**Pneumatic slide table, 30 mm stroke**

**Who needs it and why**
- Builders of small assembly machines, to push, insert and place parts.
- They want a table that carries its own load, with no separate cylinder and guide to align.

**Performance**
- Stroke 30 mm, adjustable by at least 4 mm at each end.
- Useful outward push 140 N at 0.5 MPa.
- Carries 4 kg at 200 mm/s, or 0.5 kg at 500 mm/s.
- Survives a stop with a throttle left open: 4 kg at 500 mm/s and 0.7 MPa.
- No free play felt at the table.

**Size and mass, without leads**
- Retracted: at most 125 mm long, 62 mm wide and 45 mm high.
- At most 0.7 kg.

**Must fit**
- Machine base: two fixings 40 mm apart on the centreline, usable as M6 from below or M5 from above. Two 5 mm pins, 40 mm apart, 24 mm to one side.
- Load on top: four M5 on 35 x 35 mm. Two 5 mm pins, 35 mm apart, 19 mm behind the front pair.
- Tool on the front: two M5, 47 mm apart, 19.5 mm above the base. Two 5 mm pins, 40 mm apart, 26 mm above it.
- Air: M5 connections, all on one long side.
- Controls: a 24 V DC signal at each end of the stroke, 40 mA at most.

**Environment**
- Indoors, behind a machine guard.
- Dry, filtered air at 0.15 to 0.7 MPa. Proof pressure 1.05 MPa.
- The customer supplies valve, throttles and dump valve.

**Business**
- 2,000 a year.
- Factory cost aim: 110 euros each.
- Processes and suppliers are open.

**Design reasoning**

Lengths (x) run rearward from the tool face, y from the centreline, and heights (z) from the base.

**Design decisions**

1. **What a stop must absorb.**
   - The moving parts weigh about 0.3 kg. A 4 kg load at 200 mm/s brings ½ × 4.3 × 0.2² = 0.086 J, and 0.5 kg at 500 mm/s brings 0.10 J. I design for 0.11 J.
   - An open throttle gives ½ × 4.3 × 0.5² = 0.54 J. That case sizes the metal of the stops.

2. **Two small bores instead of one large one.**
   - If friction takes 30%, 140 N of push needs 200 N at 0.5 MPa, or 400 mm² of piston.
   - One bore would be 22.6 mm, so 25 mm as a standard size. That is 9 mm taller than a 16 mm bore and makes the stack 49 mm high, over the limit.
   - Two 16 mm bores give 402 mm² and 201 N in a body 22 mm high.
   - Their axes are 26 mm apart. The 10 mm wall between them takes the mounting and guide screws.

3. **The body's length is a sum.** Front ring and its margin 2.2, seal support and rod cover 15.2, spare travel 2.1, stroke 30, bumper, washer and piston 16.2, air space 2.4, head cap 4.7, rear ring and margin 2.2: 75 mm.

4. **Rollers that need no return path.**
   - Letting the piston rods guide the table would save parts, but rods need running clearance (0.04 mm here), and the brief allows no play.
   - Recirculating balls need return channels. Over 30 mm nothing has to recirculate, because a roller cage moves only 15 mm.
   - So two rows of ten 3 mm crossed rollers run between a centre guide and two rails. Alternate rollers lean opposite ways, so the rows carry load up, down and sideways.
   - Three set screws at roller height press the near rail inward and remove the play.
   - Guide and rails are O1 steel, induction hardened along the raceways only, so the threads stay soft.

5. **A channel table over the guide.**
   - The stop block rises to z = 36.5. Above it come 1 mm of clearance, a 2.1 mm deck and a 0.4 mm relief, which puts the top at 40 mm.
   - Over the rails, where the load screws sit, the deck is 10 mm thick.
   - Two 12 mm holes line up with the base fixings when the table is retracted and both stops are set for the full stroke, so M5 bolts go in from above.

6. **Stops near roller height.**
   - Stopping on the rods would act 15.2 mm below the rollers. The extension stop acts 5.6 mm above them.
   - Shock absorbers would work, but 0.11 J does not need them and the cost aim argues against them. Each stop is an M8 x 1 bolt with a 10 x 5 mm urethane pad.
   - The pad's rate is 43 MPa × 78.5 mm² / 5 mm = 675 N/mm. At 0.11 J and 0.7 MPa it gives about 1.1 mm under 760 N. With an open throttle it gives about 1.75 mm under 1,180 N, before the rod bumpers touch at 1.9 mm: the 2.1 mm of spare travel less the rods' 0.2 mm of end play.
   - The extension stop fills the middle, so the retraction stop stands 21 mm to one side on a rear bracket. At 1,180 N the bracket's nearer M4 screw sees 1,180 × 27.2/16.9 × 18.5/21 = 1.7 kN, about half its preload.

7. **Rods that push but never guide.** Each rod ends in a spool with 0.25 mm of radial and 0.2 mm of axial play in a slot of the end plate. The slots are open below, so the spools slip in. A rigid joint would set the rods against the rollers.

8. **Air and signals.**
   - Each M5 port is drilled through the far bore and middle wall into the near bore. One connection feeds both chambers and leaves no drilling to plug.
   - At 500 mm/s the flow is 402 × 500 = 0.2 litres a second, or 14.5 m/s in the port's 4.2 mm drilling.
   - A magnet on the near piston works two reed switches in side grooves. Their leads belong to the fixed body and do not flex as the table moves. Brown goes to plus, blue to a controller input.

**Making it at 2,000 a year and 110 euros**

- Body and table: 6063-T6 extrusions, hard anodised. About 150 m of each profile a year carries a die, and the undercut switch grooves come with the profile. Milling both from solid would work against the cost aim.
- End plate and bracket: milled 6061-T6.
- Guide and rails: milled, hardened, then ground.
- Cages and head caps: moulded acetal, 4,000 of each a year.
- Rods, pistons, covers, seal supports, spools and stopper bolts: turned.
- Stop block: milled C45. Striker: laser cut from S355 plate, then milled and drilled.
- Roller stoppers: stamped, at 8,000 a year. The single guide stopper is laser cut.
- Bought: rollers, seals, circlips, magnet, washers, bumpers, switches, screws, nuts and pins.

**Assembly and service**

1. Press the bracket's pins into the body. Push in the pistons from the front, then fit covers, caps and circlips. Leak-test both chambers.
2. Fit the guide with its front stopper, then the stop block.
3. Press the end plate's pins into the table, screw the rails under it, the near one loosely, and add the front roller stoppers.
4. Hold the table over the guide in a fixture and feed in the filled cages from the rear.
5. Fit the end plate with its bumper and spools. It ties the two sides of the channel before the preload spreads them.
6. Set the preload, tighten the near rail, fit the rear roller stoppers and screw the rods to the spools.
7. Put each stopper bolt into its block from the front, snap in its pad, and fit block and lock nut.
8. Slide in the switches and set one for each end of the stroke.

Stroke and switches are set from outside. Pads are changed by taking off the striker or the bracket.

**Check against the brief**

- Stroke 30 mm: met, the drawn gap between the extension stop's pad and the stop block. Adjustment: met, 5 mm at each end against 4 mm.
- Push 140 N: to be tested. Theory gives 201 N, so friction may take 61 N.
- Air at 0.15 MPa: not shown. It gives 60 N outward and 45 N inward in theory, and friction has to be measured against both.
- Load and speed: 0.086 J and 0.10 J, within the pads' 0.11 J design figure. The roller loads at these stops are still to be worked out; endurance to be tested.
- Open throttle: extending, the pad alone takes the blow by calculation at the 30 mm setting, but with only 0.15 mm to spare. With a softer pad, or the bolt backed off its last 0.4 mm, the rod bumpers touch too and take a share. What that puts on rods, covers and circlips must be calculated before release. The blow pulls on the striker's two M3 screws with 1,180 × 5.9/3.9 / 2 = 0.9 kN each, and the guide is kept from sliding mainly by friction under three M4 screws. Both are to be tested. Retracting, the offset stop loads an end roller to nearly its static rating, by estimate. A 4 kg load standing high above the table takes it past that rating, so the target is missed there. Before release, the rear stop must brake over a longer path, and the roller loads in both directions have to be worked out to set how high a load may stand. The model still has the rear stop with the 5 mm urethane pad, not the longer-braking one.
- No free play: to be tested after the preload is set.
- Size: met as drawn. Length is 112.2 mm with the rear bolt backed right off, width 56 mm (limit 62), height 40 mm (limit 45). The longer-braking rear stop has still to be checked against the 125 mm limit.
- Mass: met by estimate, 0.60 kg of the 0.7 kg allowed.
- Base, load, tool, air and 24 V interfaces: met. Base fixings and pins are each 40 mm apart, the pins 24 mm to one side. Load screws are on 35 x 35 mm, their pins 35 mm apart and 19 mm behind the front pair. Tool screws are 47 mm apart at z = 19.5, pins 40 mm apart at z = 26. Both M5 ports are on one long side, and the two switches are rated 40 mA.
- Proof pressure: to be tested. Hoop stress at the thinnest bore wall, about 1.7 mm, is 1.05 × 17/(2 × 1.7) = 5 MPa.
- Cost: not costed; suppliers' prices have to be added up against the 110 euros before release. Extrusions, moulded caps and cages, and urethane stops serve it.

Weak spots: there is no brake, so a vertical load drops when the air is vented. The instructions therefore allow vertical use only where the machine itself holds the load without air. Nothing gears the cages to the table, so they can creep until a stopper plate pushes them back. The gaps at plate and stops close in use and need the machine's guard.

design.py (build123d, millimetres) builds the pieces and their assembly, and ends with product, the parts list, where each made piece names the folder of its shop programs. Its other words: bodies: what moves as one, the first standing still; joins: how the copies of a body hold; joints: a tree, each at 0 in the pose drawn; after: joints that move first; holds_by: the pair that keeps a setting, or hand, or load; flexible: thin and springy; stops: copies that meet at the end of a range; couples: gears, screws, belts and cables; cables: drawn only; order: each copy with the way it comes from, and how far; show: about six seconds of the product at work; stands: false if it is held, hung or bolted down; mounted: what a wall, door or bench holds; comes_out: pulls right out; planet: wheels on a carrier; carries: the load of its use; yearly: how many are made in a year; spec: the ratings, loads, sizes and flows of such a product; drives: what moves each axis; tools: tool points with their payload. Part 1 of 2:

FILE: design.py
"""Twin-bore pneumatic slide table on crossed rollers: 16 mm bore, 30 mm stroke, shown retracted."""

from math import pi, radians, sqrt, tan

from build123d import *


# x runs rearward from the end plate's front face, y to the port side, z up from the base.
# Places along x count from each piece's own front end; heights count from the base.
LENGTH, WIDTH, HEIGHT = 86, 56, 40
STROKE, BORE_D, ROD_D = 30, 16, 8
BORE_Y, BORE_Z = 13, 11
EDGE, CBORE_EDGE = 0.3, 0.2  # chamfers on edges and hole mouths; on counterbores near an edge
CORNER, END_BEVEL = 2.5, 0.6  # bevels along the top of table and plate; round the ends of table and body
LEAD_IN = 30  # degrees, on the cones that seals and rollers are pushed over

# Threads and screw seats
PITCH = {2: 0.4, 2.5: 0.45, 3: 0.5, 4: 0.7, 5: 0.8, 6: 1, 8: 1}  # M8 is fine pitch
CLEAR = {2.5: 2.7, 3: 3.4, 4: 4.5, 5: 5.5}
HEAD_D = {3: 5.5, 4: 7, 5: 8.5}
SUNK_D = {3: 6.72, 4: 8.96}  # ISO 10642 heads
KEY_AF = {2: 0.9, 2.5: 1.5, 3: 2.5, 4: 3, 5: 4, 8: 4}
M4_CBORE_D, M4_CBORE_H = 7.5, 4.4
DOWEL_D, DOWEL_H = 5, 5  # H7, for ISO 2338 pins
PIN_D, PIN_L, PIN_H = 3, 8, 4.5  # pins that locate the plate on the table and the bracket on the body
PIN_Y, PIN_Z = 14, 34
PIN_TIGHT, PIN_LOOSE = 2.97, 3.03  # reamed: tight in table and body, loose in plate and bracket

# End plate
PLATE_T, PLATE_LOW, PLATE_TOP = 10, 3.5, 39.5
PLATE_SCREW_Y, PLATE_SCREW_Z = 22.5, 34
PLATE_CBORE_D, PLATE_CBORE_H = 9, 5.8
PLATE_TAP_Y, PLATE_TAP_Z = 23.5, 19.5
PLATE_DOWEL_Y, PLATE_DOWEL_Z = 20, 26
SLOT_W, SLOT_H = 15.5, 4
NECK_SLOT_W = 12.5
BUMPER_Z, PLATE_STEM_D = 16, 6.5  # the plate's own bumper
RECESS_W, RECESS_Z, RECESS_R, RECESS_H = 29, (21, 30.3), 2.5, 3.5  # clears the guide's nose and stopper

# Table
TABLE_L = LENGTH - PLATE_T
SKIRT_Z, SKIRT_R = 23, 0.4
RELIEF_W, RELIEF_H = 18, 0.4
CHANNEL_W, CHANNEL_Z, CHANNEL_R = 17, 37.5, 3  # width and corners
LOAD_X, LOAD_Y, LOAD_H = (11, 46), 17.5, 6  # depth
TABLE_DOWEL_X = 30
ACCESS_D = 12
RAIL_SCREW_X, RAIL_SCREW_Y = (20, 64.5), 18.5
RAIL_CBORE_D, RAIL_CBORE_H = 8, 5
PRELOAD_X = (20.5, 43, 60)
PRELOAD_GAP, PRELOAD_L = 0.2, 4  # room for the near rail to be set, and its screws
SIDE_TAP_X, SIDE_TAP_Z = (55, 65), 30
SIDE_TAP_H, SIDE_HOLE_H = 4.5, 5.7  # blind, so that no screw can reach the rail
PLATE_THREAD_H, STRIKER_THREAD_H = 7, 7

# Body
BODY_X, BODY_L, BODY_H = 12, 75, 22
BODY_BEVEL, FOOT_BEVEL = 1, 0.5
GROOVE_Z, MOUTH_W, MOUTH_BEVEL = (7, 14), 3, 0.4
GROOVE_W, GROOVE_H, LIP_T, GROOVE_R = 4.3, 3.5, 1.2, 0.5  # for 4 mm cylinder switches
MOUNT_X = (19, 59)
MOUNT_THREAD_H, MOUNT_CBORE_D, MOUNT_CBORE_Z = 12, 9.5, 17  # M6 from below or M5 from above
BASE_DOWEL_Y, BASE_DOWEL_H, BASE_SLOT_L = 24, 4, 6
SEAT_D, SEAT_MOUTH_D, REAR_SEAT = 17, 17.7, 6.6
FRONT_SEAT = 16.7  # runs past the front port, so the piston seal first touches at the cone behind it
SEAT_STEP = (SEAT_D - BORE_D) / 2
RING_GROOVE_D, RING_GROOVE_W, RING_MARGIN, RING_T = 17.8, 1.1, 1.2, 1  # DIN 472, 17 x 1
PORT_X, PORT_THREAD_H, PASSAGE_D = (13, 65), 5, 3.5  # M5 x 0.8 air ports: retract, extend
GUIDE_SEAT_H = 0.5
GUIDE_THREAD_H, BRACKET_THREAD_H = 10.5, 8.2

# Crossed-roller guide
ROLLER_D, ROLLER_L, ROLLER_PITCH, ROLLERS = 3, 2.8, 3.85, 10
ROLLER_Z = 26.2
GUIDE_L, GUIDE_W, GUIDE_H = 66, 25, 8
GUIDE_NOSE = 1  # it reaches so far ahead of the body, from whose front end its places count
GUIDE_Z = BODY_H - GUIDE_SEAT_H
GUIDE_PLAY = 0.04  # in its seat
GUIDE_SCREW_X = (7, 30.5, 46)  # front, through the stop block, rear
GUIDE_HOLE_D = 10
TROUGH_W, TROUGH_H, TROUGH_R, TROUGH_ROOT = 15, 5.2, 2.5, 0.762  # the way of the extension stopper
RACE_GAP = 1.2  # between guide and rail
ROLLER_Y = (GUIDE_W + RACE_GAP) / 2
VEE = ROLLER_D / sqrt(2)  # from the roller line to the root of a groove
VEE_RELIEF_W, VEE_RELIEF = 0.8, 2.4  # grinding relief
RACE_MOUTH_D = 4  # lead-in at the ends where the cages are fed in
RAIL_L, RAIL_W, RAIL_H = 62, 7.7, 7.5
RAIL_BACK = RACE_GAP / 2 + RAIL_W
RAIL_TOP = ROLLER_Z + RAIL_H / 2
RAIL_X = PLATE_T + sum(RAIL_SCREW_X) / 2
RAIL_HOLE_X = (RAIL_SCREW_X[1] - RAIL_SCREW_X[0]) / 2
RAIL_HOLE_Y = RAIL_SCREW_Y - ROLLER_Y
KEEPER_THREAD_H = 3.9  # in the ends of rails and guide
CAGE_H, CAGE_T, CAGE_END = 6.5, 0.9, 0.8
CAGE_RIB, CAGE_RIB_T = 1.9, 2.8  # spacers that ride in the grooves
POCKET_D, POCKET_L, POCKET_EDGE = 3.2, 3, 0.15  # a roller's pocket, tilted 45 degrees each way in turn
WINDOW_W, WINDOW_H, WINDOW_R = 2.8, 3.8, 0.6  # its mouth, whose lips overlap the roller by 0.1 a side
CAGE_L = (ROLLERS - 1) * ROLLER_PITCH + POCKET_D + 2 * CAGE_END
# At full extension each cage has 1.4 to the guide stopper ahead and 1.4 to a roller stopper behind.
# However it creeps and whatever the stroke is set to, its first roller stays 2.4 inside the guide.
CAGE_X = (BODY_X - GUIDE_NOSE + RAIL_X + RAIL_L / 2) / 2
KEEPER_W, KEEPER_H, KEEPER_T, KEEPER_R = 8.1, 7, 0.91, 0.8  # roller stopper
KEEPER_HOLE = 1.25  # off its middle
GUIDE_STOP_W, GUIDE_STOP_H, GUIDE_STOP_Y = 25.4, 6.4, 7  # shuts the front end of both raceways; its screws

# Cylinders
ROD_X, ROD_L, ROD_PLAY = 10, 53.5, 0.04
ROD_THREAD_H, ROD_LEAD = 11, 0.8
ROD_FLAT_AF, ROD_FLAT_L, ROD_FLAT_R = 7, 3.5, 6.35  # the flats run out at 22 degrees, under the rod seal's lip
STUD_L, STUD_RUN_OUT, THREAD_BEVEL = 8, 1.2, 0.6  # the plain run-out centres the washer
WASHER_D, WASHER_HOLE, WASHER_T = 15, 5.3, 1.2  # DIN 9021
PISTON_D, PISTON_L, PISTON_THREAD_H = 15.85, 13, 8
PISTON_TAIL_D, PISTON_TAIL_L = 13, 2.5  # leaves the rear port open
PISTON_GROOVE_AT, PISTON_GROOVE_W, PISTON_GROOVE_D = 5.5, 2.5, 11
MAGNET_D, MAGNET_HOLE, MAGNET_T, MAGNET_PLAY = 15, 9, 3, 0.2
COVER_D, COVER_L, COVER_FLANGE, COVER_HOLE = 16.92, 14, 6.5, 8.2
WAIST_D, WAIST_L, COVER_FLAT_AF = 14, 5.5, 14.4  # the air's way from the port, round the cover and past its seat
GLAND_D, GLAND_H = 12, 6
ORING_BORE, ORING_CORD = 14, 1.5
ORING_GROOVE_D, ORING_GROOVE_W, COVER_GROOVE_AT = 14.6, 2, 2
SUPPORT_D, SUPPORT_FLANGE, SUPPORT_SPIGOT, SUPPORT_PLAY = 16.8, 1.2, 3, 0.06
CAP_D, CAP_L, CAP_GROOVE_AT, CAP_BEVEL = 16.8, 4.7, 1.3, 0.4
CAP_WALL, CAP_FLOOR, CAP_ROOT, CAP_CORE_R, CAP_DRAFT = 1.6, 2.1, 0.5, 1, 3
ROD_SEAL_L, PISTON_SEAL_L = 2.5, 2.1
ROD_BUMPER_D, ROD_BUMPER_HOLE, ROD_BUMPER_T = 13, 7.5, 2
BUSH_D, BUSH_CBORE_D = 15, 9.5
BUSH_X = 0.5  # its head stays 0.3 behind the tool face when the rod pushes
BUSH_L, BUSH_NECK_D, BUSH_FLOAT, BUSH_CBORE_H = 11, 12, 0.2, 7
BUSH_HEAD, BUSH_NECK_L, BUSH_PILOT = SLOT_H - BUSH_X, PLATE_T - SLOT_H + BUSH_FLOAT, BUSH_X + BUSH_L - ROD_X

# Stroke adjusters
BOLT_D, BOLT_L, ADJUSTMENT = 8, 18, 5  # each bolt takes up to 5 off the stroke
BOLT_HEAD_T, BOLT_RELIEF_D, BOLT_RELIEF_W = 1.5, 6.7, 1.5  # the head backs the whole bumper
BOLT_SOCKET_H, SOCKET_PILOT_H, SOCKET_EDGE = 4, 5.5, 0.4
NUT_AF, NUT_T = 12, 3
BUMPER_D, BUMPER_H, BUMPER_R, BUMPER_ROOM_D = 10, 5, 1, 12  # free over its whole height, with room to bulge
STEM_D, STEM_L, STEM_HOLE_H = 4, 2.8, 3
BEAD_AT, BEAD_H, BEAD_GROOVE_W, BEAD_GROOVE_H = 1.2, 0.3, 1.5, 0.4  # the stem's bead snaps into a groove
BLOCK_TOP, BLOCK_R = 36.5, 2.5
BLOCK_L, BLOCK_W, BLOCK_LEAD = 10, 14.7, 0.8
BLOCK_X = BODY_X + GUIDE_SCREW_X[1]
BLOCK_Z = GUIDE_Z + GUIDE_H - TROUGH_H
OUT_STOP_Z = 31.8
STRIKER_T, STRIKER_LOW, STRIKER_TOP, STRIKER_R = 4.76, 22.5, 37.7, 1.5
STRIKER_NEAR, STRIKER_SCREW_Y, STRIKER_SCREW_Z = 23.5, 12.5, 33.8
PAD_W, PAD_SINK = 11, 2  # the retraction bumper's anvil, which the table's deck and skirt back
TONGUE_W, TONGUE_LOW = 12.6, 25
BOSS_L, BOSS_TOP = 1.59, 37.2  # reaches into the table's channel, for a nut's length of thread
IN_STOP_Y, IN_STOP_Z = 21, 27.6
BRACKET_T, BRACKET_W, BRACKET_TOP, BRACKET_BEVEL = 16.7, 30.5, 33.5, 1.5
BRACKET_LOW, BRACKET_STEP, BRACKET_GRIP, BRACKET_R = 0.4, 8.7, 9, 5
# The bracket bridges the far bore: an M4 screw above and a dowel below on each side, with the blow between them
BRACKET_SCREW_Y, BRACKET_SCREW_Z, BRACKET_PIN_Z = (2.5, 23.5), 17.3, 4.5

# Switches and their leads
SWITCH_X, SWITCH_L, SWITCH_PLAY = (22, 24.5), 22.5, 0.2
SWITCH_NOSE, SWITCH_SCREW_X = 0.9, 2.2
LAMP_X, LAMP_L, LAMP_W, LAMP_H = 8.5, 3, 1.8, 0.25
SWITCH_Y = LIP_T - WIDTH / 2
LEAD_D, CORE_D = 2.7, 1.1
LEAD_Y = SWITCH_Y + 1.5
LEAD_WAYS = (
    [(54, LEAD_Y, 7), (66, -26.6, 7), (77, -28.8, 7), (91.5, -30.5, 8), (115, -31.5, 7), (121, -39.5, 10.5), (120.5, -44, 15.5),
     (97.5, -48.5, 19), (93.5, -45, 11.5), (96, -36, 2), (100, -28, 2), (120, -24, 3), (124.5, -32, 9), (107.5, -46, 16),
     (95, -55, 14.5), (88.5, -62.5, 9.5)],
    [(62, LEAD_Y, 14), (78, LEAD_Y, 14), (87, -25.6, 14), (104.5, -29.5, 13), (111, -36.5, 14.5), (111, -42.5, 18.5), (107.5, -45.5, 25),
     (91, -45, 25.5), (87, -40, 17), (92.5, -31.5, 4), (97.5, -26, 3.5), (110.5, -25, 8), (113.5, -33.5, 17.5), (107, -43.5, 20.5),
     (105.5, -50, 17), (105, -56, 12)])
BROWN_WAYS = ([(88.9, -62.8, 9.3), (81.5, -67.5, 7), (68.5, -71, 5), (58, -77.5, 5), (50.5, -84, 3)],
              [(105.2, -55.8, 11.5), (96.5, -61, 9.5), (82, -66, 5.5), (70.5, -70.5, 2.5), (65, -70.5, 0.6)])
BLUE_WAYS = ([(88.1, -62.2, 9.8), (77.5, -67, 8.5), (66.5, -73, 6.5), (59, -77, 3.5), (52, -79, 0.6)],
             [(104.7, -56.2, 12.5), (99, -61.5, 11), (88, -68, 9), (78.5, -75.5, 6), (69, -81.5, 2)])

SIDES = (-1, 1)  # near, far
FRONT, REAR, NEAR, FAR, DOWN, UP = (-1, 0, 0), (1, 0, 0), (0, -1, 0), (0, 1, 0), (0, 0, -1), (0, 0, 1)
FOOT = (Align.CENTER, Align.CENTER, Align.MIN)


# Sketches and holes

def outline(corners):
    """A sketch through corners (u, v), or (u, v, radius) where they are rounded."""
    with BuildSketch() as sketch:
        Polygon(*[c[:2] for c in corners], align=None)
        for u, v, radius in (c for c in corners if len(c) == 3):
            fillet(sketch.vertices().sort_by_distance((u, v, 0))[0], radius)
    face = sketch.sketch.face()
    return face if face.normal_at().Z > 0 else -face


def half_section(*corners):
    """The section of a round piece on the z axis, through corners (diameter, z)."""
    return Plane.XZ * outline([(c[0] / 2, *c[1:]) for c in corners])


def ring_section(inner, outer, start, width):
    return half_section((inner, start), (outer, start), (outer, start + width), (inner, start + width))


def facing(way, points):
    """Places on a face that looks this way."""
    return Locations(*[Plane(p, z_dir=way) for p in points])


def drill_point(d):
    return d / 2 / tan(radians(59))


def lead_in(wide, narrow):
    """The length of a lead-in cone between two diameters."""
    return (wide - narrow) / 2 / tan(radians(LEAD_IN))


def tap_drill(d):
    return round(d - PITCH[d], 2)


def drilled_for(d, depth):
    """How deep the tap drill goes at full diameter."""
    return depth + 2 * PITCH[d]


def hole(*steps, point=False, mouth=EDGE):
    """Cuts a hole of steps (diameter, depth) with a chamfered mouth at each current place."""
    first, (last, floor) = steps[0][0], steps[-1]
    corners, top = [(0, 0), (first + 2 * mouth, 0)], mouth
    for d, depth in steps:
        corners += [(d, -top), (d, -depth)]
        top = depth
    corners.append((0, -floor - point * drill_point(last)))
    add(Solid.revolve(half_section(*dict.fromkeys(corners)), 360, Axis.Z), mode=Mode.SUBTRACT)


def thread_mouth(d):
    return 0.3 if d >= 5 else 0.1


def tapped_hole(d, depth):
    hole((d, depth), (tap_drill(d), drilled_for(d, depth)), point=True, mouth=thread_mouth(d))


def reamer_drill(d):
    return round(d - 0.2, 1)


def reamed_hole(d, depth):
    hole((d, depth), (reamer_drill(d), depth + 0.5), point=True)


def sunk_hole(d, depth):
    hole((CLEAR[d], depth), mouth=(SUNK_D[d] - CLEAR[d]) / 2)


def snap_hole(d):
    """Takes a bumper's stem, with a groove for its bead."""
    hole((d, BEAD_AT), (d + 2 * BEAD_GROOVE_H, BEAD_AT + BEAD_GROOVE_W), (d, STEM_HOLE_H))


def race_mouth():
    add(Solid.revolve(half_section((0, 0), (RACE_MOUTH_D, 0), (0, -lead_in(RACE_MOUTH_D, 0))), 360, Axis.Z), mode=Mode.SUBTRACT)


def bevel_ends(rim, length):
    """Bevels both ends of an extrusion along its outer rim."""
    with BuildPart() as bar:
        extrude(Plane.YZ * outline(rim), length)
        chamfer(bar.edges().filter_by(Axis.X, reverse=True), END_BEVEL)
    add(bar.part, mode=Mode.INTERSECT)


def hexagon(af):
    with BuildSketch() as sketch:
        RegularPolygon(af / 2, 6, major_radius=False)
    return sketch.sketch


def body_corners(base=0):
    """The extrusion, with two switch grooves in its near side."""
    y = WIDTH / 2
    lip, floor = LIP_T - y, LIP_T + GROOVE_H - y
    corners = [(FOOT_BEVEL - y - base, base), (y - FOOT_BEVEL + base, base), (y, FOOT_BEVEL), (y, BODY_H - BODY_BEVEL),
               (y - BODY_BEVEL, BODY_H), (BODY_BEVEL - y, BODY_H), (-y, BODY_H - BODY_BEVEL)]
    half = [(-y, MOUTH_W / 2 + MOUTH_BEVEL), (MOUTH_BEVEL - y, MOUTH_W / 2), (lip, MOUTH_W / 2), (lip, GROOVE_W / 2, 0.4), (floor, GROOVE_W / 2, GROOVE_R)]
    for z in GROOVE_Z[::-1]:
        corners += [(c[0], z + c[1], *c[2:]) for c in half] + [(c[0], z - c[1], *c[2:]) for c in half[::-1]]
    return corners + [(-y, FOOT_BEVEL)]


def body_rim():
    return [c for c in body_corners() if not FOOT_BEVEL < c[1] < BODY_H - BODY_BEVEL]


def table_rim():
    y = WIDTH / 2
    return [(s * u, z) for s in SIDES for u, z in ((y, SKIRT_Z), (y, HEIGHT - CORNER), (y - CORNER, HEIGHT))[::s]]


def table_corners(stock=0):
    """The channel section; stock is left on the load faces and in the rail seats."""
    y, seat, channel, relief = WIDTH / 2, ROLLER_Y + RAIL_BACK - stock, CHANNEL_W / 2, RELIEF_W / 2
    far = [(channel, CHANNEL_Z, CHANNEL_R), (channel, RAIL_TOP - stock), (seat, RAIL_TOP - stock), (seat, SKIRT_Z), (y, SKIRT_Z, SKIRT_R), (y, HEIGHT - CORNER),
           (y - CORNER - stock, HEIGHT + stock), (relief + RELIEF_H + stock, HEIGHT + stock), (relief, HEIGHT - RELIEF_H)]
    near = [(-c[0] - PRELOAD_GAP * (c[0] == seat), *c[1:]) for c in far]
    return far + near[::-1]


def plate_corners():
    y = WIDTH / 2
    return [(-y, PLATE_LOW), (y, PLATE_LOW), (y, PLATE_TOP - CORNER), (y - CORNER, PLATE_TOP), (CORNER - y, PLATE_TOP), (-y, PLATE_TOP - CORNER)]


def recess_corners():
    y, (low, high) = RECESS_W / 2, RECESS_Z
    return [(-y, low, RECESS_R), (y, low, RECESS_R), (y, high, RECESS_R), (-y, high, RECESS_R)]


def guide_stop_corners():
    return [(u * GUIDE_STOP_H / 2, v * GUIDE_STOP_W / 2, KEEPER_R) for u, v in ((-1, -1), (1, -1), (1, 1), (-1, 1))]


def striker_corners():
    """It straddles the guide's raceways and covers both rail ends."""
    tongue, inner = TONGUE_W / 2, IN_STOP_Y - PAD_W / 2
    far, near = ([(tongue, TONGUE_LOW), (tongue, RAIL_TOP), (inner, RAIL_TOP), (inner, STRIKER_LOW), (outer, STRIKER_LOW), (outer, STRIKER_TOP)]
                 for outer in (inner + PAD_W, STRIKER_NEAR))
    return [(y, z, STRIKER_R) for y, z in far] + [(-y, z, STRIKER_R) for y, z in near[::-1]]


def boss_corners():
    y, r = TONGUE_W / 2, STRIKER_R
    return [(-y, TONGUE_LOW, r), (y, TONGUE_LOW, r), (y, BOSS_TOP, r), (-y, BOSS_TOP, r)]


def bracket_corners():
    """A foot across the far bore, and a post for the bolt."""
    far, b = WIDTH / 2, BRACKET_BEVEL
    near, post = far - BRACKET_W, 2 * IN_STOP_Y - far
    return [(near, BRACKET_LOW), (far, BRACKET_LOW), (far, BRACKET_TOP - b), (far - b, BRACKET_TOP), (post + b, BRACKET_TOP), (post, BRACKET_TOP - b),
            (post, BODY_H, BRACKET_R), (near, BODY_H)]


def raceway(line_y, line_z, way):
    """The 90 degree groove and its relief, cut from a roller line toward +y or -y."""
    root = VEE - VEE_RELIEF_W / 2
    half = [(0, VEE), (root, VEE_RELIEF_W / 2), (VEE_RELIEF, VEE_RELIEF_W / 2)]
    return Plane.YZ * outline([(line_y + way * u, line_z + v) for u, v in half] + [(line_y + way * u, line_z - v) for u, v in half[::-1]])


def roller_places():
    return [(k - (ROLLERS - 1) / 2) * ROLLER_PITCH for k in range(ROLLERS)]


# Made pieces

def make_body():
    bores = [s * BORE_Y for s in SIDES]
    with BuildPart() as body:
        extrude(Plane.YZ * outline(body_corners()), BODY_L)
        bevel_ends(body_rim(), BODY_L)
        with Locations((BODY_L / 2, 0, GUIDE_Z)):
            Box(BODY_L, GUIDE_W, GUIDE_SEAT_H, align=FOOT, mode=Mode.SUBTRACT)
        # Both bores, with seats, lead-in cones and ring grooves at each end; each groove's unloaded flank is a ramp for the O-ring
        for way, x, seat in ((FRONT, 0, FRONT_SEAT), (REAR, BODY_L, REAR_SEAT)):
            groove = RING_MARGIN + RING_GROOVE_W
            section = half_section((0, 0), (SEAT_MOUTH_D, 0), (SEAT_D, -lead_in(SEAT_MOUTH_D, SEAT_D)), (SEAT_D, -RING_MARGIN),
                                   (RING_GROOVE_D, -RING_MARGIN), (RING_GROOVE_D, -groove), (SEAT_D, -groove - lead_in(RING_GROOVE_D, SEAT_D)),
                                   (SEAT_D, -seat), (BORE_D, -seat - lead_in(SEAT_D, BORE_D)), (BORE_D, -BODY_L / 2), (0, -BODY_L / 2))
            with facing(way, [(x, y, BORE_Z) for y in bores]):
                add(Solid.revolve(section, 360, Axis.Z), mode=Mode.SUBTRACT)
        # Each port runs through the far bore and the middle wall into the near one
        with facing(FAR, [(x, WIDTH / 2, BORE_Z) for x in PORT_X]):
            hole((5, PORT_THREAD_H), (tap_drill(5), WIDTH / 2 - BORE_Y), (PASSAGE_D, WIDTH / 2 + BORE_Y))
        with facing(DOWN, [(x, 0, 0) for x in MOUNT_X]):
            hole((6, MOUNT_THREAD_H), (tap_drill(6) + 0.1, BODY_H))
        with facing(UP, [(x, 0, GUIDE_Z) for x in MOUNT_X]):
            hole((MOUNT_CBORE_D, GUIDE_Z - MOUNT_CBORE_Z))
        with facing(UP, [(x, 0, GUIDE_Z) for x in GUIDE_SCREW_X]):
            tapped_hole(4, GUIDE_THREAD_H)
        with facing(REAR, [(BODY_L, y, BRACKET_SCREW_Z) for y in BRACKET_SCREW_Y]):
            tapped_hole(4, BRACKET_THREAD_H)
        with facing(REAR, [(BODY_L, y, BRACKET_PIN_Z) for y in BRACKET_SCREW_Y]):
            reamed_hole(PIN_TIGHT, PIN_H)
        with facing(DOWN, [(MOUNT_X[1], BASE_DOWEL_Y, 0)]):
            reamed_hole(DOWEL_D, BASE_DOWEL_H)
        with BuildSketch():
            with Locations((MOUNT_X[0], BASE_DOWEL_Y)):
                SlotOverall(BASE_SLOT_L, DOWEL_D)
        extrude(amount=BASE_DOWEL_H, mode=Mode.SUBTRACT)
    return body.part


def make_table():
    with BuildPart() as table:
        extrude(Plane.YZ * outline(table_corners()), TABLE_L)
        bevel_ends(table_rim(), TABLE_L)
        with facing(UP, [(x, s * LOAD_Y, HEIGHT) for x in LOAD_X for s in SIDES]):
            tapped_hole(5, LOAD_H)
        with facing(UP, [(TABLE_DOWEL_X, s * LOAD_Y, HEIGHT) for s in SIDES]):
            reamed_hole(DOWEL_D, DOWEL_H)
        with facing(UP, [(x, s * RAIL_SCREW_Y, HEIGHT) for x in RAIL_SCREW_X for s in SIDES]):
            hole((RAIL_CBORE_D, RAIL_CBORE_H), (CLEAR[4], HEIGHT - RAIL_TOP))
        with facing(UP, [(BODY_X + x - PLATE_T, 0, HEIGHT - RELIEF_H) for x in MOUNT_X]):
            hole((ACCESS_D, HEIGHT - CHANNEL_Z))
        with facing(NEAR, [(x, -WIDTH / 2, ROLLER_Z) for x in PRELOAD_X]):
            hole((4, WIDTH / 2 - RAIL_SCREW_Y), mouth=thread_mouth(4))
        with facing(NEAR, [(x, -WIDTH / 2, SIDE_TAP_Z) for x in SIDE_TAP_X]):
            hole((5, SIDE_TAP_H), (tap_drill(5), SIDE_HOLE_H))
        with facing(FRONT, [(0, s * PLATE_SCREW_Y, PLATE_SCREW_Z) for s in SIDES]):
            tapped_hole(5, PLATE_THREAD_H)
        with facing(FRONT, [(0, s * PIN_Y, PIN_Z) for s in SIDES]):
            reamed_hole(PIN_TIGHT, PIN_H)
        with facing(REAR, [(TABLE_L, s * STRIKER_SCREW_Y, STRIKER_SCREW_Z) for s in SIDES]):
            tapped_hole(3, STRIKER_THREAD_H)
    return table.part


def make_end_plate():
    with BuildPart() as plate:
        extrude(Plane.YZ * outline(plate_corners()), PLATE_T)
        chamfer([e for e in plate.edges().filter_by(Axis.X, reverse=True) if e.center().Z > PLATE_LOW], EDGE)
        # Stepped slots, open below, take the floating bushings
        for width, depth in ((SLOT_W, SLOT_H), (NECK_SLOT_W, PLATE_T)):
            with BuildSketch(Plane.YZ):
                with Locations([(s * BORE_Y, 0) for s in SIDES]):
                    SlotCenterToCenter(2 * BORE_Z, width, rotation=90)
            extrude(amount=depth, mode=Mode.SUBTRACT)
        with facing(FRONT, [(0, s * PLATE_SCREW_Y, PLATE_SCREW_Z) for s in SIDES]):
            hole((PLATE_CBORE_D, PLATE_CBORE_H), (CLEAR[5], PLATE_T), mouth=CBORE_EDGE)
        with facing(FRONT, [(0, s * PLATE_TAP_Y, PLATE_TAP_Z) for s in SIDES]):
            hole((5, PLATE_T))
        with facing(FRONT, [(0, s * PLATE_DOWEL_Y, PLATE_DOWEL_Z) for s in SIDES]):
            reamed_hole(DOWEL_D, DOWEL_H)
        with facing(REAR, [(PLATE_T, s * PIN_Y, PIN_Z) for s in SIDES]):
            reamed_hole(PIN_LOOSE, PIN_H)
        extrude(Plane.YZ.offset(PLATE_T - RECESS_H) * outline(recess_corners()), RECESS_H, mode=Mode.SUBTRACT)
        with facing(REAR, [(PLATE_T, 0, BUMPER_Z)]):
            hole((BUMPER_ROOM_D, RECESS_H), mouth=0)
        with facing(REAR, [(PLATE_T - RECESS_H, 0, BUMPER_Z)]):
            snap_hole(PLATE_STEM_D)
    return plate.part


def make_centre_guide():
    floor, line = GUIDE_H - TROUGH_H, ROLLER_Z - GUIDE_Z
    front, middle, rear = GUIDE_SCREW_X
    start, side = middle - BLOCK_L / 2, TROUGH_W / 2
    with BuildPart() as guide:
        with Locations((-GUIDE_NOSE, 0, 0)):
            Box(GUIDE_NOSE + GUIDE_L, GUIDE_W - GUIDE_PLAY, GUIDE_H, align=(Align.MIN, Align.CENTER, Align.MIN))
        for s in SIDES:
            extrude(raceway(s * ROLLER_Y, line, -s), GUIDE_L, both=True, mode=Mode.SUBTRACT)
        trough = outline([(start, -side, TROUGH_R), (GUIDE_L, -side), (GUIDE_L, side), (start, side, TROUGH_R)])
        extrude(Plane.XY.offset(floor) * trough, TROUGH_H, mode=Mode.SUBTRACT)
        fillet([e for e in guide.edges(Select.LAST).group_by(Axis.Z)[0] if e.center().X < GUIDE_L], TROUGH_ROOT)
        with facing(UP, [(front, 0, GUIDE_H)]):
            sunk_hole(4, GUIDE_H)
        with facing(UP, [(middle, 0, floor)]):
            hole((CLEAR[4], floor))
        with facing(UP, [(rear, 0, floor)]):
            sunk_hole(4, floor)
        for x, top in zip(MOUNT_X, (GUIDE_H, floor)):
            with facing(UP, [(x, 0, top)]):
                hole((GUIDE_HOLE_D, top))
        with facing(FRONT, [(-GUIDE_NOSE, s * GUIDE_STOP_Y, line) for s in SIDES]):
            tapped_hole(2.5, KEEPER_THREAD_H)
        with facing(REAR, [(GUIDE_L, s * ROLLER_Y, line) for s in SIDES]):
            race_mouth()
    return guide.part


def make_side_rail():
    """Its origin is the middle of the roller line."""
    with BuildPart() as rail:
        with Locations((0, RACE_GAP / 2, 0)):
            Box(RAIL_L, RAIL_W, RAIL_H, align=(Align.CENTER, Align.MIN, Align.CENTER))
        chamfer(rail.edges().filter_by(Axis.X).group_by(Axis.Y)[-1], EDGE)
        extrude(raceway(0, 0, 1), RAIL_L / 2, both=True, mode=Mode.SUBTRACT)
        with facing(UP, [(s * RAIL_HOLE_X, RAIL_HOLE_Y, RAIL_H / 2) for s in SIDES]):
            hole((4, RAIL_H), mouth=0)
        for s in SIDES:
            with facing((s, 0, 0), [(s * RAIL_L / 2, RAIL_HOLE_Y, 0)]):
                tapped_hole(2.5, KEEPER_THREAD_H)
            with facing((s, 0, 0), [(s * RAIL_L / 2, 0, 0)]):
                race_mouth()
    return rail.part


def make_cage():
    """Lies flat, as moulded. Each roller snaps past the lips of its window into a pocket that holds its tilt."""
    pocket = make_pin(POCKET_D, POCKET_L, POCKET_EDGE)
    flat = CAGE_RIB - CAGE_RIB_T / 2
    half = [(CAGE_H / 2, CAGE_T / 2), (CAGE_RIB - CAGE_T / 2, CAGE_T / 2), (flat, CAGE_RIB_T / 2)]
    top = half + [(-u, v) for u, v in half[::-1]]
    with BuildPart() as cage:
        extrude(Plane.YZ * outline(top + [(u, -v) for u, v in top[::-1]]), CAGE_L / 2, both=True)
        with BuildSketch():
            with Locations([(x, 0) for x in roller_places()]):
                RectangleRounded(WINDOW_W, WINDOW_H, WINDOW_R)
        extrude(amount=CAGE_RIB_T, both=True, mode=Mode.SUBTRACT)
        with Locations(*[Pos(x, 0, 0) * Rot(45 * (-1) ** k, 0, 0) * Pos(0, 0, -POCKET_L / 2) for k, x in enumerate(roller_places())]):
            add(pocket, mode=Mode.SUBTRACT)
    return cage.part


def make_roller_stopper():
    """Its origin is the screw hole."""
    with BuildPart() as stopper:
        with BuildSketch():
            with Locations((0, -KEEPER_HOLE)):
                RectangleRounded(KEEPER_H, KEEPER_W, KEEPER_R)
            Circle(CLEAR[2.5] / 2, mode=Mode.SUBTRACT)
        extrude(amount=KEEPER_T)
    return stopper.part


def make_guide_stopper():
    with BuildPart() as stopper:
        extrude(outline(guide_stop_corners()), KEEPER_T)
        with Locations([(0, s * GUIDE_STOP_Y, 0) for s in SIDES]):
            Hole(CLEAR[2.5] / 2)
    return stopper.part


def make_rod():
    d, end = ROD_D - ROD_PLAY, ROD_L + STUD_L
    with BuildPart() as rod:
        revolve(half_section((0, 0), (d - 2 * EDGE, 0), (d, ROD_LEAD), (d, ROD_L), (5, ROD_L),
                             (5, end - THREAD_BEVEL), (5 - 2 * THREAD_BEVEL, end), (0, end)), Axis.Z)
        with facing(DOWN, [(0, 0, 0)]):
            tapped_hole(5, ROD_THREAD_H)
        with BuildSketch(Plane.YZ):  # spanner flats
            with Locations([(s * (ROD_FLAT_AF / 2 + ROD_FLAT_R), 0) for s in SIDES]):
                SlotCenterToCenter(2 * ROD_FLAT_L, 2 * ROD_FLAT_R, rotation=90)
        extrude(amount=ROD_D, both=True, mode=Mode.SUBTRACT)
    return rod.part


def make_piston():
    hub, land, tail = MAGNET_HOLE - MAGNET_PLAY, MAGNET_T + MAGNET_PLAY, PISTON_L - PISTON_TAIL_L
    with BuildPart() as piston:
        revolve(half_section((0, 0), (hub - 2 * EDGE, 0), (hub, EDGE), (hub, land), (PISTON_D - 2 * EDGE, land), (PISTON_D, land + EDGE),
                             (PISTON_D, tail - EDGE), (PISTON_D - 2 * EDGE, tail), (PISTON_TAIL_D, tail), (PISTON_TAIL_D, PISTON_L - EDGE),
                             (PISTON_TAIL_D - 2 * EDGE, PISTON_L), (0, PISTON_L)), Axis.Z)
        revolve(ring_section(PISTON_GROOVE_D, BORE_D, PISTON_GROOVE_AT, PISTON_GROOVE_W), Axis.Z, mode=Mode.SUBTRACT)
        with facing(DOWN, [(0, 0, 0)]):
            tapped_hole(5, PISTON_THREAD_H)
    return piston.part


def make_rod_cover():
    with BuildPart() as cover:
        revolve(half_section((0, 0), (COVER_D - 2 * EDGE, 0), (COVER_D, EDGE), (COVER_D, COVER_L - lead_in(SEAT_D, BORE_D)),
                             (COVER_D - 2 * SEAT_STEP, COVER_L), (0, COVER_L)), Axis.Z)
        revolve(ring_section(ORING_GROOVE_D, SEAT_D, COVER_GROOVE_AT, ORING_GROOVE_W), Axis.Z, mode=Mode.SUBTRACT)
        revolve(ring_section(WAIST_D, SEAT_D, COVER_FLANGE, WAIST_L), Axis.Z, mode=Mode.SUBTRACT)
        with Locations([(0, s * (COVER_FLAT_AF + SEAT_D) / 2, COVER_FLANGE + WAIST_L) for s in SIDES]):
            Box(SEAT_D, SEAT_D, COVER_L, align=FOOT, mode=Mode.SUBTRACT)
        with facing(DOWN, [(0, 0, 0)]):
            hole((GLAND_D, GLAND_H), (COVER_HOLE, COVER_L), mouth=SEAT_STEP)
    return cover.part


def make_seal_support():
    spigot, end = GLAND_D - SUPPORT_PLAY, SUPPORT_FLANGE + SUPPORT_SPIGOT
    with BuildPart() as support:
        revolve(half_section((0, 0), (SUPPORT_D, 0), (SUPPORT_D, SUPPORT_FLANGE), (spigot, SUPPORT_FLANGE), (spigot, end - EDGE),
                             (spigot - 2 * EDGE, end), (0, end)), Axis.Z)
        with facing(UP, [(0, 0, end)]):
            hole((ROD_D, end))
    return support.part


def make_head_cap():
    """Its origin is on the face toward the piston, which is cored out."""
    lean, rear = tan(radians(CAP_DRAFT)), CAP_GROOVE_AT + ORING_GROOVE_W
    flank, room, deep = lean * (CAP_D - ORING_GROOVE_D) / 2, ORING_GROOVE_D - 2 * CAP_WALL, CAP_L - CAP_FLOOR
    with BuildPart() as cap:
        revolve(half_section((room + 2 * lean * deep, 0), (CAP_D - 2 * CAP_BEVEL, 0), (CAP_D, CAP_BEVEL), (CAP_D, CAP_GROOVE_AT - flank),
                             (ORING_GROOVE_D, CAP_GROOVE_AT, CAP_ROOT), (ORING_GROOVE_D, rear, CAP_ROOT), (CAP_D, rear + flank),
                             (CAP_D, CAP_L), (0, CAP_L), (0, deep), (room, deep, CAP_CORE_R)), Axis.Z)
    return cap.part


def make_floating_bushing():
    with BuildPart() as bushing:
        Cylinder(BUSH_D / 2, BUSH_L, align=FOOT)
        chamfer(bushing.edges().filter_by(GeomType.CIRCLE), EDGE)
        revolve(ring_section(BUSH_NECK_D, BUSH_D + 1, BUSH_HEAD, BUSH_NECK_L), Axis.Z, mode=Mode.SUBTRACT)
        with facing(DOWN, [(0, 0, 0)]):
            hole((BUSH_CBORE_D, BUSH_CBORE_H), (CLEAR[5], BUSH_L))
        with facing(UP, [(0, 0, BUSH_L)]):
            hole((ROD_D, BUSH_PILOT))  # centres the rod
    return bushing.part


def make_stop_block():
    high = BLOCK_TOP - BLOCK_Z
    with BuildPart() as block:
        with BuildSketch():
            RectangleRounded(BLOCK_L, BLOCK_W, BLOCK_R)
        extrude(amount=high)
        chamfer(block.edges().group_by(Axis.Z)[-1], EDGE)
        chamfer(block.edges().group_by(Axis.Z)[0], BLOCK_LEAD)
        with facing(UP, [(0, 0, high)]):
            hole((M4_CBORE_D, M4_CBORE_H), (CLEAR[4], high))
    return block.part


def make_striker():
    with BuildPart() as striker:
        extrude(Plane.YZ * outline(striker_corners()), STRIKER_T)
        extrude(Plane.YZ * outline(boss_corners()), -BOSS_L)
        r = BUMPER_ROOM_D / 2
        anvil = outline([(IN_STOP_Y - r, 0), (WIDTH, 0), (WIDTH, IN_STOP_Z + r), (IN_STOP_Y - r, IN_STOP_Z + r, r)])
        extrude(Plane.YZ.offset(STRIKER_T - PAD_SINK) * anvil, PAD_SINK, mode=Mode.SUBTRACT)
        with facing(REAR, [(STRIKER_T, 0, OUT_STOP_Z)]):
            hole((BOLT_D, STRIKER_T + BOSS_L))
        with facing(REAR, [(STRIKER_T, s * STRIKER_SCREW_Y, STRIKER_SCREW_Z) for s in SIDES]):
            sunk_hole(3, STRIKER_T)
    return striker.part


def make_stopper_bracket():
    with BuildPart() as bracket:
        extrude(Plane.YZ * outline(bracket_corners()), BRACKET_T)
        with Locations((0, 0, BODY_H)):
            Box(BRACKET_STEP, WIDTH, HEIGHT, align=Align.MIN, mode=Mode.SUBTRACT)  # room for the bolt's head and bumper
        with facing(REAR, [(BRACKET_T, IN_STOP_Y, IN_STOP_Z)]):
            hole((BOLT_D, BRACKET_T))
        with facing(REAR, [(BRACKET_T, y, BRACKET_SCREW_Z) for y in BRACKET_SCREW_Y]):
            hole((M4_CBORE_D, BRACKET_T - BRACKET_GRIP), (CLEAR[4], BRACKET_T), mouth=CBORE_EDGE)
        with facing(FRONT, [(0, y, BRACKET_PIN_Z) for y in BRACKET_SCREW_Y]):
            reamed_hole(PIN_LOOSE, PIN_H)
    return bracket.part


def make_stopper_bolt():
    """Its origin is on the head's face, under the bumper."""
    start = BOLT_HEAD_T + BOLT_RELIEF_W
    with BuildPart() as bolt:
        revolve(half_section((0, 0), (BUMPER_D, 0), (BUMPER_D, BOLT_HEAD_T), (BOLT_RELIEF_D, BOLT_HEAD_T), (BOLT_RELIEF_D, start), (BOLT_D, start),
                             (BOLT_D, BOLT_L - THREAD_BEVEL), (BOLT_D - 2 * THREAD_BEVEL, BOLT_L), (0, BOLT_L)), Axis.Z)
        with facing(DOWN, [(0, 0, 0)]):
            snap_hole(STEM_D)
        with facing(UP, [(0, 0, BOLT_L)]):
            hole((KEY_AF[BOLT_D], SOCKET_PILOT_H), point=True, mouth=SOCKET_EDGE)
        extrude(Plane.XY.offset(BOLT_L) * hexagon(KEY_AF[BOLT_D]), -BOLT_SOCKET_H, mode=Mode.SUBTRACT)
    return bolt.part


# Bought pieces

def shank(d, length):
    return [(d, 0.12 * d - length), (0.76 * d, -length), (0, -length)]


def make_cap_screw(d, length):
    head = HEAD_D[d]
    with BuildPart() as screw:
        revolve(half_section((0, d), (head - 0.2 * d, d), (head, 0.9 * d), (head, 0), (d, 0), *shank(d, length)), Axis.Z)
        extrude(Plane.XY.offset(d) * hexagon(KEY_AF[d]), -0.55 * d, mode=Mode.SUBTRACT)
    return screw.part


def make_sunk_screw(d, length):
    with BuildPart() as screw:
        revolve(half_section((0, 0), (SUNK_D[d], 0), (d, (d - SUNK_D[d]) / 2), *shank(d, length)), Axis.Z)
        extrude(hexagon(d / 2 + 0.5), -0.44 * d, mode=Mode.SUBTRACT)
    return screw.part


def make_button_screw(d=2.5, length=4, head=4.7, high=1.4):
    with BuildPart() as screw:
        revolve(half_section((0, high), (0.7 * head, high, 1.5), (head, 0.2), (head, 0), (d, 0), *shank(d, length)), Axis.Z)
        extrude(Plane.XY.offset(high) * hexagon(KEY_AF[d]), -1, mode=Mode.SUBTRACT)
    return screw.part


def make_set_screw(d, length):
    with BuildPart() as screw:
        revolve(half_section((0, 0), (d, 0), *shank(d, length)), Axis.Z)
        extrude(hexagon(d / 2 if d > 2 else KEY_AF[d]), -0.4 * length, mode=Mode.SUBTRACT)
    return screw.part


def make_nut():
    with BuildPart() as nut:
        extrude(hexagon(NUT_AF), NUT_T)
        revolve(half_section((BOLT_D, 0), (NUT_AF, 0), (NUT_AF + 3, 1.2), (NUT_AF + 3, NUT_T - 1.2), (NUT_AF, NUT_T), (BOLT_D, NUT_T)),
                Axis.Z, mode=Mode.INTERSECT)
    return nut.part


def make_pin(d, length, edge):
    with BuildPart() as pin:
        Cylinder(d / 2, length, align=FOOT)
        chamfer(pin.edges().filter_by(GeomType.CIRCLE), edge)
    return pin.part


def make_ring(inner, outer, thick):
    with BuildPart() as ring:
        revolve(ring_section(inner, outer, 0, thick), Axis.Z)
    return ring.part


def make_o_ring():
    with BuildPart() as ring:
        Torus((ORING_BORE + ORING_CORD) / 2, ORING_CORD / 2)
    return ring.part


def make_retaining_ring(back=2, tips=1.2, lug_d=3.2, eye_d=1.7):
    r = RING_GROOVE_D / 2
    with BuildPart() as ring:
        with BuildSketch():
            Circle(r)
            with Locations(((back - tips) / 2, 0)):
                Circle(r - (back + tips) / 2, mode=Mode.SUBTRACT)
            with PolarLocations(r - 2, 2, -24, 96):
                Circle(lug_d / 2)
                Circle(eye_d / 2, mode=Mode.SUBTRACT)
            Polygon((0, 0), (2 * r, -r / 2), (2 * r, r / 2), align=None, mode=Mode.SUBTRACT)
        extrude(amount=RING_T)
    return ring.part


def make_piston_seal(squeeze=0.35):
    """Waisted and double acting; drawn free."""
    inner, outer, half = PISTON_GROOVE_D, BORE_D + 2 * squeeze, PISTON_SEAL_L / 2
    side = [(inner, half, 0.5), (inner + 1.8, half, 0.3), (inner + 2.8, half - 0.4, 0.5), (outer, half - 0.2, 0.7)]
    with BuildPart() as seal:
        revolve(half_section(*side, *[(d, -z, r) for d, z, r in side[::-1]]), Axis.Z)
    return seal.part


def make_rod_seal(flare=0.2):
    """A U-cup with its lips toward +z; drawn free."""
    inner, outer, mid, tip = ROD_D - 2 * flare, GLAND_D + 2 * flare, (ROD_D + GLAND_D) / 2, ROD_SEAL_L
    with BuildPart() as seal:
        revolve(half_section((ROD_D + 0.1, 0), (GLAND_D - 0.1, 0), (GLAND_D - 0.1, 1), (outer, tip - 0.4), (outer - 0.4, tip), (outer - 1.4, tip),
                             (mid + 0.4, 1.3), (mid - 0.4, 1.3), (inner + 1.4, tip), (inner + 0.4, tip), (inner, tip - 0.4), (ROD_D + 0.1, 1)), Axis.Z)
    return seal.part


def make_bumper(stem):
    """A pad on a beaded stem; its origin is on the pad's seat."""
    with BuildPart() as bumper:
        revolve(half_section((0, -STEM_L), (stem - 2 * BEAD_H, -STEM_L), (stem + 2 * BEAD_H, -BEAD_AT - BEAD_H), (stem + 2 * BEAD_H, -BEAD_AT),
                             (stem, -BEAD_AT), (stem, 0), (BUMPER_D, 0), (BUMPER_D, BUMPER_H, BUMPER_R), (0, BUMPER_H)), Axis.Z)
    return bumper.part


def make_switch():
    """Its origin is on the shoulders that its screw lifts against the groove's lips."""
    wide, nose, deep = (GROOVE_W - SWITCH_PLAY) / 2, (MOUTH_W - SWITCH_PLAY) / 2, GROOVE_H - SWITCH_PLAY
    half = [(-SWITCH_NOSE, nose), (0, nose), (0, wide, 0.4), (deep, wide, GROOVE_R)]
    with BuildPart() as switch:
        extrude(Plane.YZ * outline(half + [(c[0], -c[1], *c[2:]) for c in half[::-1]]), SWITCH_L)
        with facing(NEAR, [(SWITCH_SCREW_X, -SWITCH_NOSE, 0)]):
            hole((2, GROOVE_H + SWITCH_NOSE), mouth=0.1)
        with Locations((LAMP_X, -SWITCH_NOSE, 0)):
            Box(LAMP_L, 2 * LAMP_H, LAMP_W, mode=Mode.SUBTRACT)  # lamp window
    return switch.part


# Places

def at(x, y, z, way=REAR, turn=0):
    """Puts a piece's origin here, with its z axis this way."""
    return Location(Plane((x, y, z), x_dir=UP if not way[2] else REAR, z_dir=way)) * Rot(0, 0, turn)


def in_bores(x, way=REAR, turn=0):
    return [at(x, s * BORE_Y, BORE_Z, way, turn) for s in SIDES]


def laid(points):
    """A lead on the body, running smoothly through these points."""
    through = []
    for k, point in enumerate(points):
        before, after = Vector(points[max(k - 1, 0)]), Vector(points[min(k + 1, len(points) - 1)])
        back, on = Vector(point) - before, after - Vector(point)
        way = back * on.length ** 2 + on * back.length ** 2 if back.length and on.length else back + on
        through.append(["body", list(point), list(way.normalized())])
    return through


def copies(name, *numbers):
    return [f"{name}-{n}" for n in numbers]

BODY_REAR, GUIDE_FRONT = BODY_X + BODY_L, BODY_X - GUIDE_NOSE
SUPPORT_X = BODY_X + RING_MARGIN + RING_T
COVER_X = SUPPORT_X + SUPPORT_FLANGE
CAP_X = BODY_REAR - RING_MARGIN - RING_T - CAP_L
SHOULDER_X = ROD_X + ROD_L
PISTON_X = SHOULDER_X + WASHER_T
OUT_BOLT_X = BLOCK_X + BLOCK_L / 2 + STROKE + BUMPER_H
IN_BOLT_X = LENGTH + STRIKER_T - PAD_SINK + BUMPER_H
OUT_SEAT, IN_SEAT = (LENGTH + STRIKER_T, 0, OUT_STOP_Z), (BODY_REAR + BRACKET_T, IN_STOP_Y, IN_STOP_Z)
RAIL_ENDS = [(RAIL_X + e * RAIL_L / 2, e, s) for e in SIDES for s in SIDES]
ROWS = {"near": -1, "far": 1}
CROSSED = [(side, (CAGE_X + x, s * ROLLER_Y, ROLLER_Z), (0, s * (-1) ** k, s)) for side, s in ROWS.items() for k, x in enumerate(roller_places())]

if __name__ == "__main__":
    rail, cage, keeper, roller = make_side_rail(), make_cage(), make_roller_stopper(), make_pin(ROLLER_D, ROLLER_L, 0.1)
    rod, piston, cover, support, cap = make_rod(), make_piston(), make_rod_cover(), make_seal_support(), make_head_cap()
    bushing, bolt, nut, bumper, switch = make_floating_bushing(), make_stopper_bolt(), make_nut(), make_bumper(STEM_D), make_switch()
    o_ring, clip, piston_seal, rod_seal = make_o_ring(), make_retaining_ring(), make_piston_seal(), make_rod_seal()
    washer, rod_bumper = make_ring(WASHER_HOLE, WASHER_D, WASHER_T), make_ring(ROD_BUMPER_HOLE, ROD_BUMPER_D, ROD_BUMPER_T)
    m4, m5, m3, keeper_screw = make_cap_screw(4, 12), make_cap_screw(5, 12), make_sunk_screw(3, 10), make_button_screw()
    plate_screw, bracket_screw = make_cap_screw(5, 10), make_cap_screw(4, 16)
    preload, clamp, pin = make_set_screw(4, PRELOAD_L), make_set_screw(2, 4), make_pin(PIN_D, PIN_L, EDGE)
    assembly = Compound(children=[
        Pos(BODY_X, 0, 0) * make_body(),  # Body-1
        Pos(PLATE_T, 0, 0) * make_table(),  # Table-1
        Pos(0, 0, 0) * make_end_plate(),  # End plate-1
        Pos(BODY_X, 0, GUIDE_Z) * make_centre_guide(),  # Centre guide-1
        Pos(BODY_X + GUIDE_SCREW_X[0], 0, GUIDE_Z + GUIDE_H) * make_sunk_screw(4, 16),  # Guide front screw-1
        Pos(BODY_X + GUIDE_SCREW_X[2], 0, BLOCK_Z) * make_sunk_screw(4, 12),  # Guide rear screw-1
        Pos(BLOCK_X, 0, BLOCK_Z) * make_stop_block(),  # Stop block-1
        Pos(BLOCK_X, 0, BLOCK_TOP - M4_CBORE_H) * make_cap_screw(4, 20),  # Stop block screw-1
        *[Pos(RAIL_X, s * ROLLER_Y, ROLLER_Z) * Rot(0, 0, 90 - 90 * s) * rail for s in SIDES],  # Side rail
        *[Pos(PLATE_T + x, s * RAIL_SCREW_Y, HEIGHT - RAIL_CBORE_H) * m4 for s in SIDES for x in RAIL_SCREW_X],  # Rail screw
        *[at(PLATE_T + x, -ROLLER_Y - RAIL_BACK - PRELOAD_L, ROLLER_Z, NEAR) * preload for x in PRELOAD_X],  # Preload screw
        *[at(x, s * RAIL_SCREW_Y, ROLLER_Z, (e, 0, 0), 90 + 90 * e * s) * keeper for x, e, s in RAIL_ENDS],  # Roller stopper
        *[at(x + e * KEEPER_T, s * RAIL_SCREW_Y, ROLLER_Z, (e, 0, 0)) * keeper_screw for x, e, s in RAIL_ENDS],  # Roller stopper screw
        at(GUIDE_FRONT, 0, ROLLER_Z, FRONT) * make_guide_stopper(),  # Guide stopper-1
        *[at(GUIDE_FRONT - KEEPER_T, s * GUIDE_STOP_Y, ROLLER_Z, FRONT) * keeper_screw for s in SIDES],  # Roller stopper screw
        *[Pos(CAGE_X, s * ROLLER_Y, ROLLER_Z) * Rot(90, 0, 0) * cage for s in SIDES],  # Cage
        *[at(*middle, axis) * Pos(0, 0, -ROLLER_L / 2) * roller for _, middle, axis in CROSSED],  # Roller
        *[place * rod for place in in_bores(ROD_X)],  # Rod
        *[place * rod_bumper for place in in_bores(SHOULDER_X - ROD_BUMPER_T)],  # Rod bumper
        *[place * washer for place in in_bores(SHOULDER_X)],  # Piston washer
        *[place * piston for place in in_bores(PISTON_X)],  # Piston
        at(PISTON_X + MAGNET_PLAY, -BORE_Y, BORE_Z) * make_ring(MAGNET_HOLE, MAGNET_D, MAGNET_T),  # Magnet-1
        *[place * piston_seal for place in in_bores(PISTON_X + PISTON_GROOVE_AT + PISTON_GROOVE_W / 2)],  # Piston seal
        *[place * cover for place in in_bores(COVER_X)],  # Rod cover
        *[place * support for place in in_bores(SUPPORT_X)],  # Seal support
        *[place * rod_seal for place in in_bores(COVER_X + SUPPORT_SPIGOT)],  # Rod seal
        *[place * cap for place in in_bores(CAP_X)],  # Head cap
        *[place * o_ring for x in (COVER_X + COVER_GROOVE_AT, CAP_X + CAP_GROOVE_AT) for place in in_bores(x + ORING_GROOVE_W / 2)],  # O-ring
        *[place * clip for x in (SUPPORT_X - RING_T, CAP_X + CAP_L) for place in in_bores(x)],  # Retaining ring
        *[place * bushing for place in in_bores(BUSH_X)],  # Floating bushing
        *[place * m5 for place in in_bores(BUSH_X + BUSH_CBORE_H, FRONT)],  # Rod screw
        *[at(PLATE_CBORE_H, s * PLATE_SCREW_Y, PLATE_SCREW_Z, FRONT) * plate_screw for s in SIDES],  # Plate screw
        *[at(PLATE_T + PIN_H - PIN_L, s * PIN_Y, PIN_Z) * pin for s in SIDES],  # Plate dowel
        Pos(LENGTH, 0, 0) * make_striker(),  # Striker-1
        *[at(LENGTH + STRIKER_T, s * STRIKER_SCREW_Y, STRIKER_SCREW_Z) * m3 for s in SIDES],  # Striker screw
        Pos(BODY_REAR, 0, 0) * make_stopper_bracket(),  # Stopper bracket-1
        *[at(BODY_REAR + BRACKET_GRIP, y, BRACKET_SCREW_Z) * bracket_screw for y in BRACKET_SCREW_Y],  # Bracket screw
        *[at(BODY_REAR - PIN_H, y, BRACKET_PIN_Z) * pin for y in BRACKET_SCREW_Y],  # Bracket dowel
        at(OUT_BOLT_X, 0, OUT_STOP_Z) * bolt,  # Stopper bolt-1
        at(IN_BOLT_X, IN_STOP_Y, IN_STOP_Z) * bolt,  # Stopper bolt-2
        at(*OUT_SEAT, turn=15) * nut,  # Lock nut-1
        at(*IN_SEAT, turn=20) * nut,  # Lock nut-2
        at(OUT_BOLT_X, 0, OUT_STOP_Z, FRONT) * bumper,  # End bumper-1
        at(IN_BOLT_X, IN_STOP_Y, IN_STOP_Z, FRONT) * bumper,  # End bumper-2
        at(PLATE_T - RECESS_H, 0, BUMPER_Z) * make_bumper(PLATE_STEM_D),  # Plate bumper-1
        *[Pos(x, SWITCH_Y, z) * switch for x, z in zip(SWITCH_X, GROOVE_Z)],  # Switch
        *[at(x + SWITCH_SCREW_X, SWITCH_Y + GROOVE_H - 4, z, NEAR) * clamp for x, z in zip(SWITCH_X, GROOVE_Z)],  # Switch screw
    ])

WORKING_MPA, MOST_MPA = 0.5, 0.7
PISTON_AREA = 2 * pi * BORE_D ** 2 / 4
THRUST, MOST_THRUST = round(WORKING_MPA * PISTON_AREA), round(MOST_MPA * PISTON_AREA)
PAYLOAD_KG, MOVING_KG, TOP_SPEED = 4, 0.3, 500
# At 0.7 MPa one bumper alone then gives 1.1 of its 5 (23 %) under 760 N, and 0.4 (8 %) while the table dwells.
# The stops' metal is sized for a throttle left open, 4 kg at 500 mm/s: the bumper gives 1.8 under 1180 N, and no metal meets.
BUMPER_MPA = 43  # 95 Shore A, in compression
BUMPER_RATE = BUMPER_MPA * pi * BUMPER_D ** 2 / 4 / BUMPER_H
STOP_BLOW = round(MOST_THRUST + sqrt(MOST_THRUST ** 2 + BUMPER_RATE * (PAYLOAD_KG + MOVING_KG) * TOP_SPEED ** 2 / 1000), -1)
ADJUSTER_TURN, NUT_TURN = (360 * travel / PITCH[BOLT_D] for travel in (ADJUSTMENT, BOLT_L - BOLT_D))
# Each adjuster: the end that it limits, its link, its block, its nut's seat, and where the table stands while it is set
ADJUSTERS = (("extension", "table", "Striker-1", OUT_SEAT, 0), ("retraction", "body", "Stopper bracket-1", IN_SEAT, ADJUSTMENT))
SILVER = "#cfd0d3 anodised aluminium"


def thread(d, start, end, male=False):
    return {"male": male, "d": d, "pitch": PITCH[d], "from": list(start), "to": list(end)}


def cylinder_steps(n):
    """Piston, rod cover and head cap of one bore."""
    return [
        {"group": f"piston {n}", "steps": [
            {"put": [f"Piston-{n}"]},
            {"put": [f"Piston seal-{n}"], "from": REAR, "travel": 12},
            *[{"put": ["Magnet-1"], "from": FRONT, "travel": 8}] * (n == 1),
            {"put": [f"Piston washer-{n}"], "from": FRONT, "travel": 8},
            {"put": [f"Rod-{n}"], "from": FRONT, "travel": 12},
            {"put": [f"Rod bumper-{n}"], "from": FRONT, "travel": 56}]},
        {"put": [f"@piston {n}"], "from": FRONT, "travel": 70},
        {"group": f"cover {n}", "steps": [
            {"put": [f"Rod cover-{n}"]},
            {"put": [f"O-ring-{n}"], "from": FRONT, "travel": 8},
            {"put": [f"Rod seal-{n}"], "from": FRONT, "travel": 10},
            {"put": [f"Seal support-{n}"], "from": FRONT, "travel": 8}]},
        {"put": [f"@cover {n}"], "from": FRONT, "travel": 25},
        {"put": [f"Retaining ring-{n}"], "from": FRONT, "travel": 8},
        {"group": f"cap {n}", "steps": [{"put": [f"Head cap-{n}"]}, {"put": [f"O-ring-{n + 2}"], "from": FRONT, "travel": 6}]},
        {"put": [f"@cap {n}"], "from": REAR, "travel": 12},
        {"put": [f"Retaining ring-{n + 2}"], "from": REAR, "travel": 6}]


def row(n):
    return copies("Roller", *range((n - 1) * ROLLERS + 1, n * ROLLERS + 1))


def cage_steps(n):
    return [{"group": f"cage {n}", "steps": [{"put": [f"Cage-{n}"]}, {"put": row(n), "from": NEAR, "travel": 6}]},
            {"put": [f"@cage {n}"], "from": REAR, "travel": 65}]


def stopper_steps(n, block, screws):
    """The headed bolt goes into its block from the front, before that is fitted."""
    return [{"group": f"stopper {n}", "steps": [
                {"put": [f"{block}-1"]},
                {"put": [f"Stopper bolt-{n}"], "from": FRONT, "travel": 22},
                {"put": [f"End bumper-{n}"], "from": FRONT, "travel": 6}]},
            {"put": [f"@stopper {n}"], "from": REAR, "travel": 18},
            {"put": copies(screws, 1, 2), "from": REAR, "travel": 26},
            {"put": [f"Lock nut-{n}"], "from": REAR, "travel": 12}]


def switch_steps(n):
    return [{"group": f"switch {n}", "steps": [{"put": [f"Switch-{n}"]}, {"put": [f"Switch screw-{n}"], "from": NEAR, "travel": 6}]},
            {"put": [f"@switch {n}"], "from": REAR, "travel": 70}]


product = {
    "name": "Pneumatic slide table, 16 mm twin bore, 30 mm stroke",
    "yearly": 2000,
    "pieces": {
        "Body": {"folder": "body", "material": "aluminium 6063-T6", "finish": SILVER},
        "Table": {"folder": "table", "material": "aluminium 6063-T6", "finish": SILVER},
        "End plate": {"folder": "end_plate", "material": "aluminium 6061-T6", "finish": SILVER},
        "Centre guide": {"folder": "centre_guide", "material": "tool steel O1", "finish": "steel"},
        "Side rail": {"folder": "side_rail", "material": "tool steel O1", "finish": "steel"},
        "Cage": {"folder": "cage", "material": "acetal (POM)", "finish": "white plastic"},
        "Roller stopper": {"folder": "roller_stopper", "material": "stainless steel 304", "finish": "stainless steel"},
        "Guide stopper": {"folder": "guide_stopper", "material": "stainless steel 304", "finish": "stainless steel"},
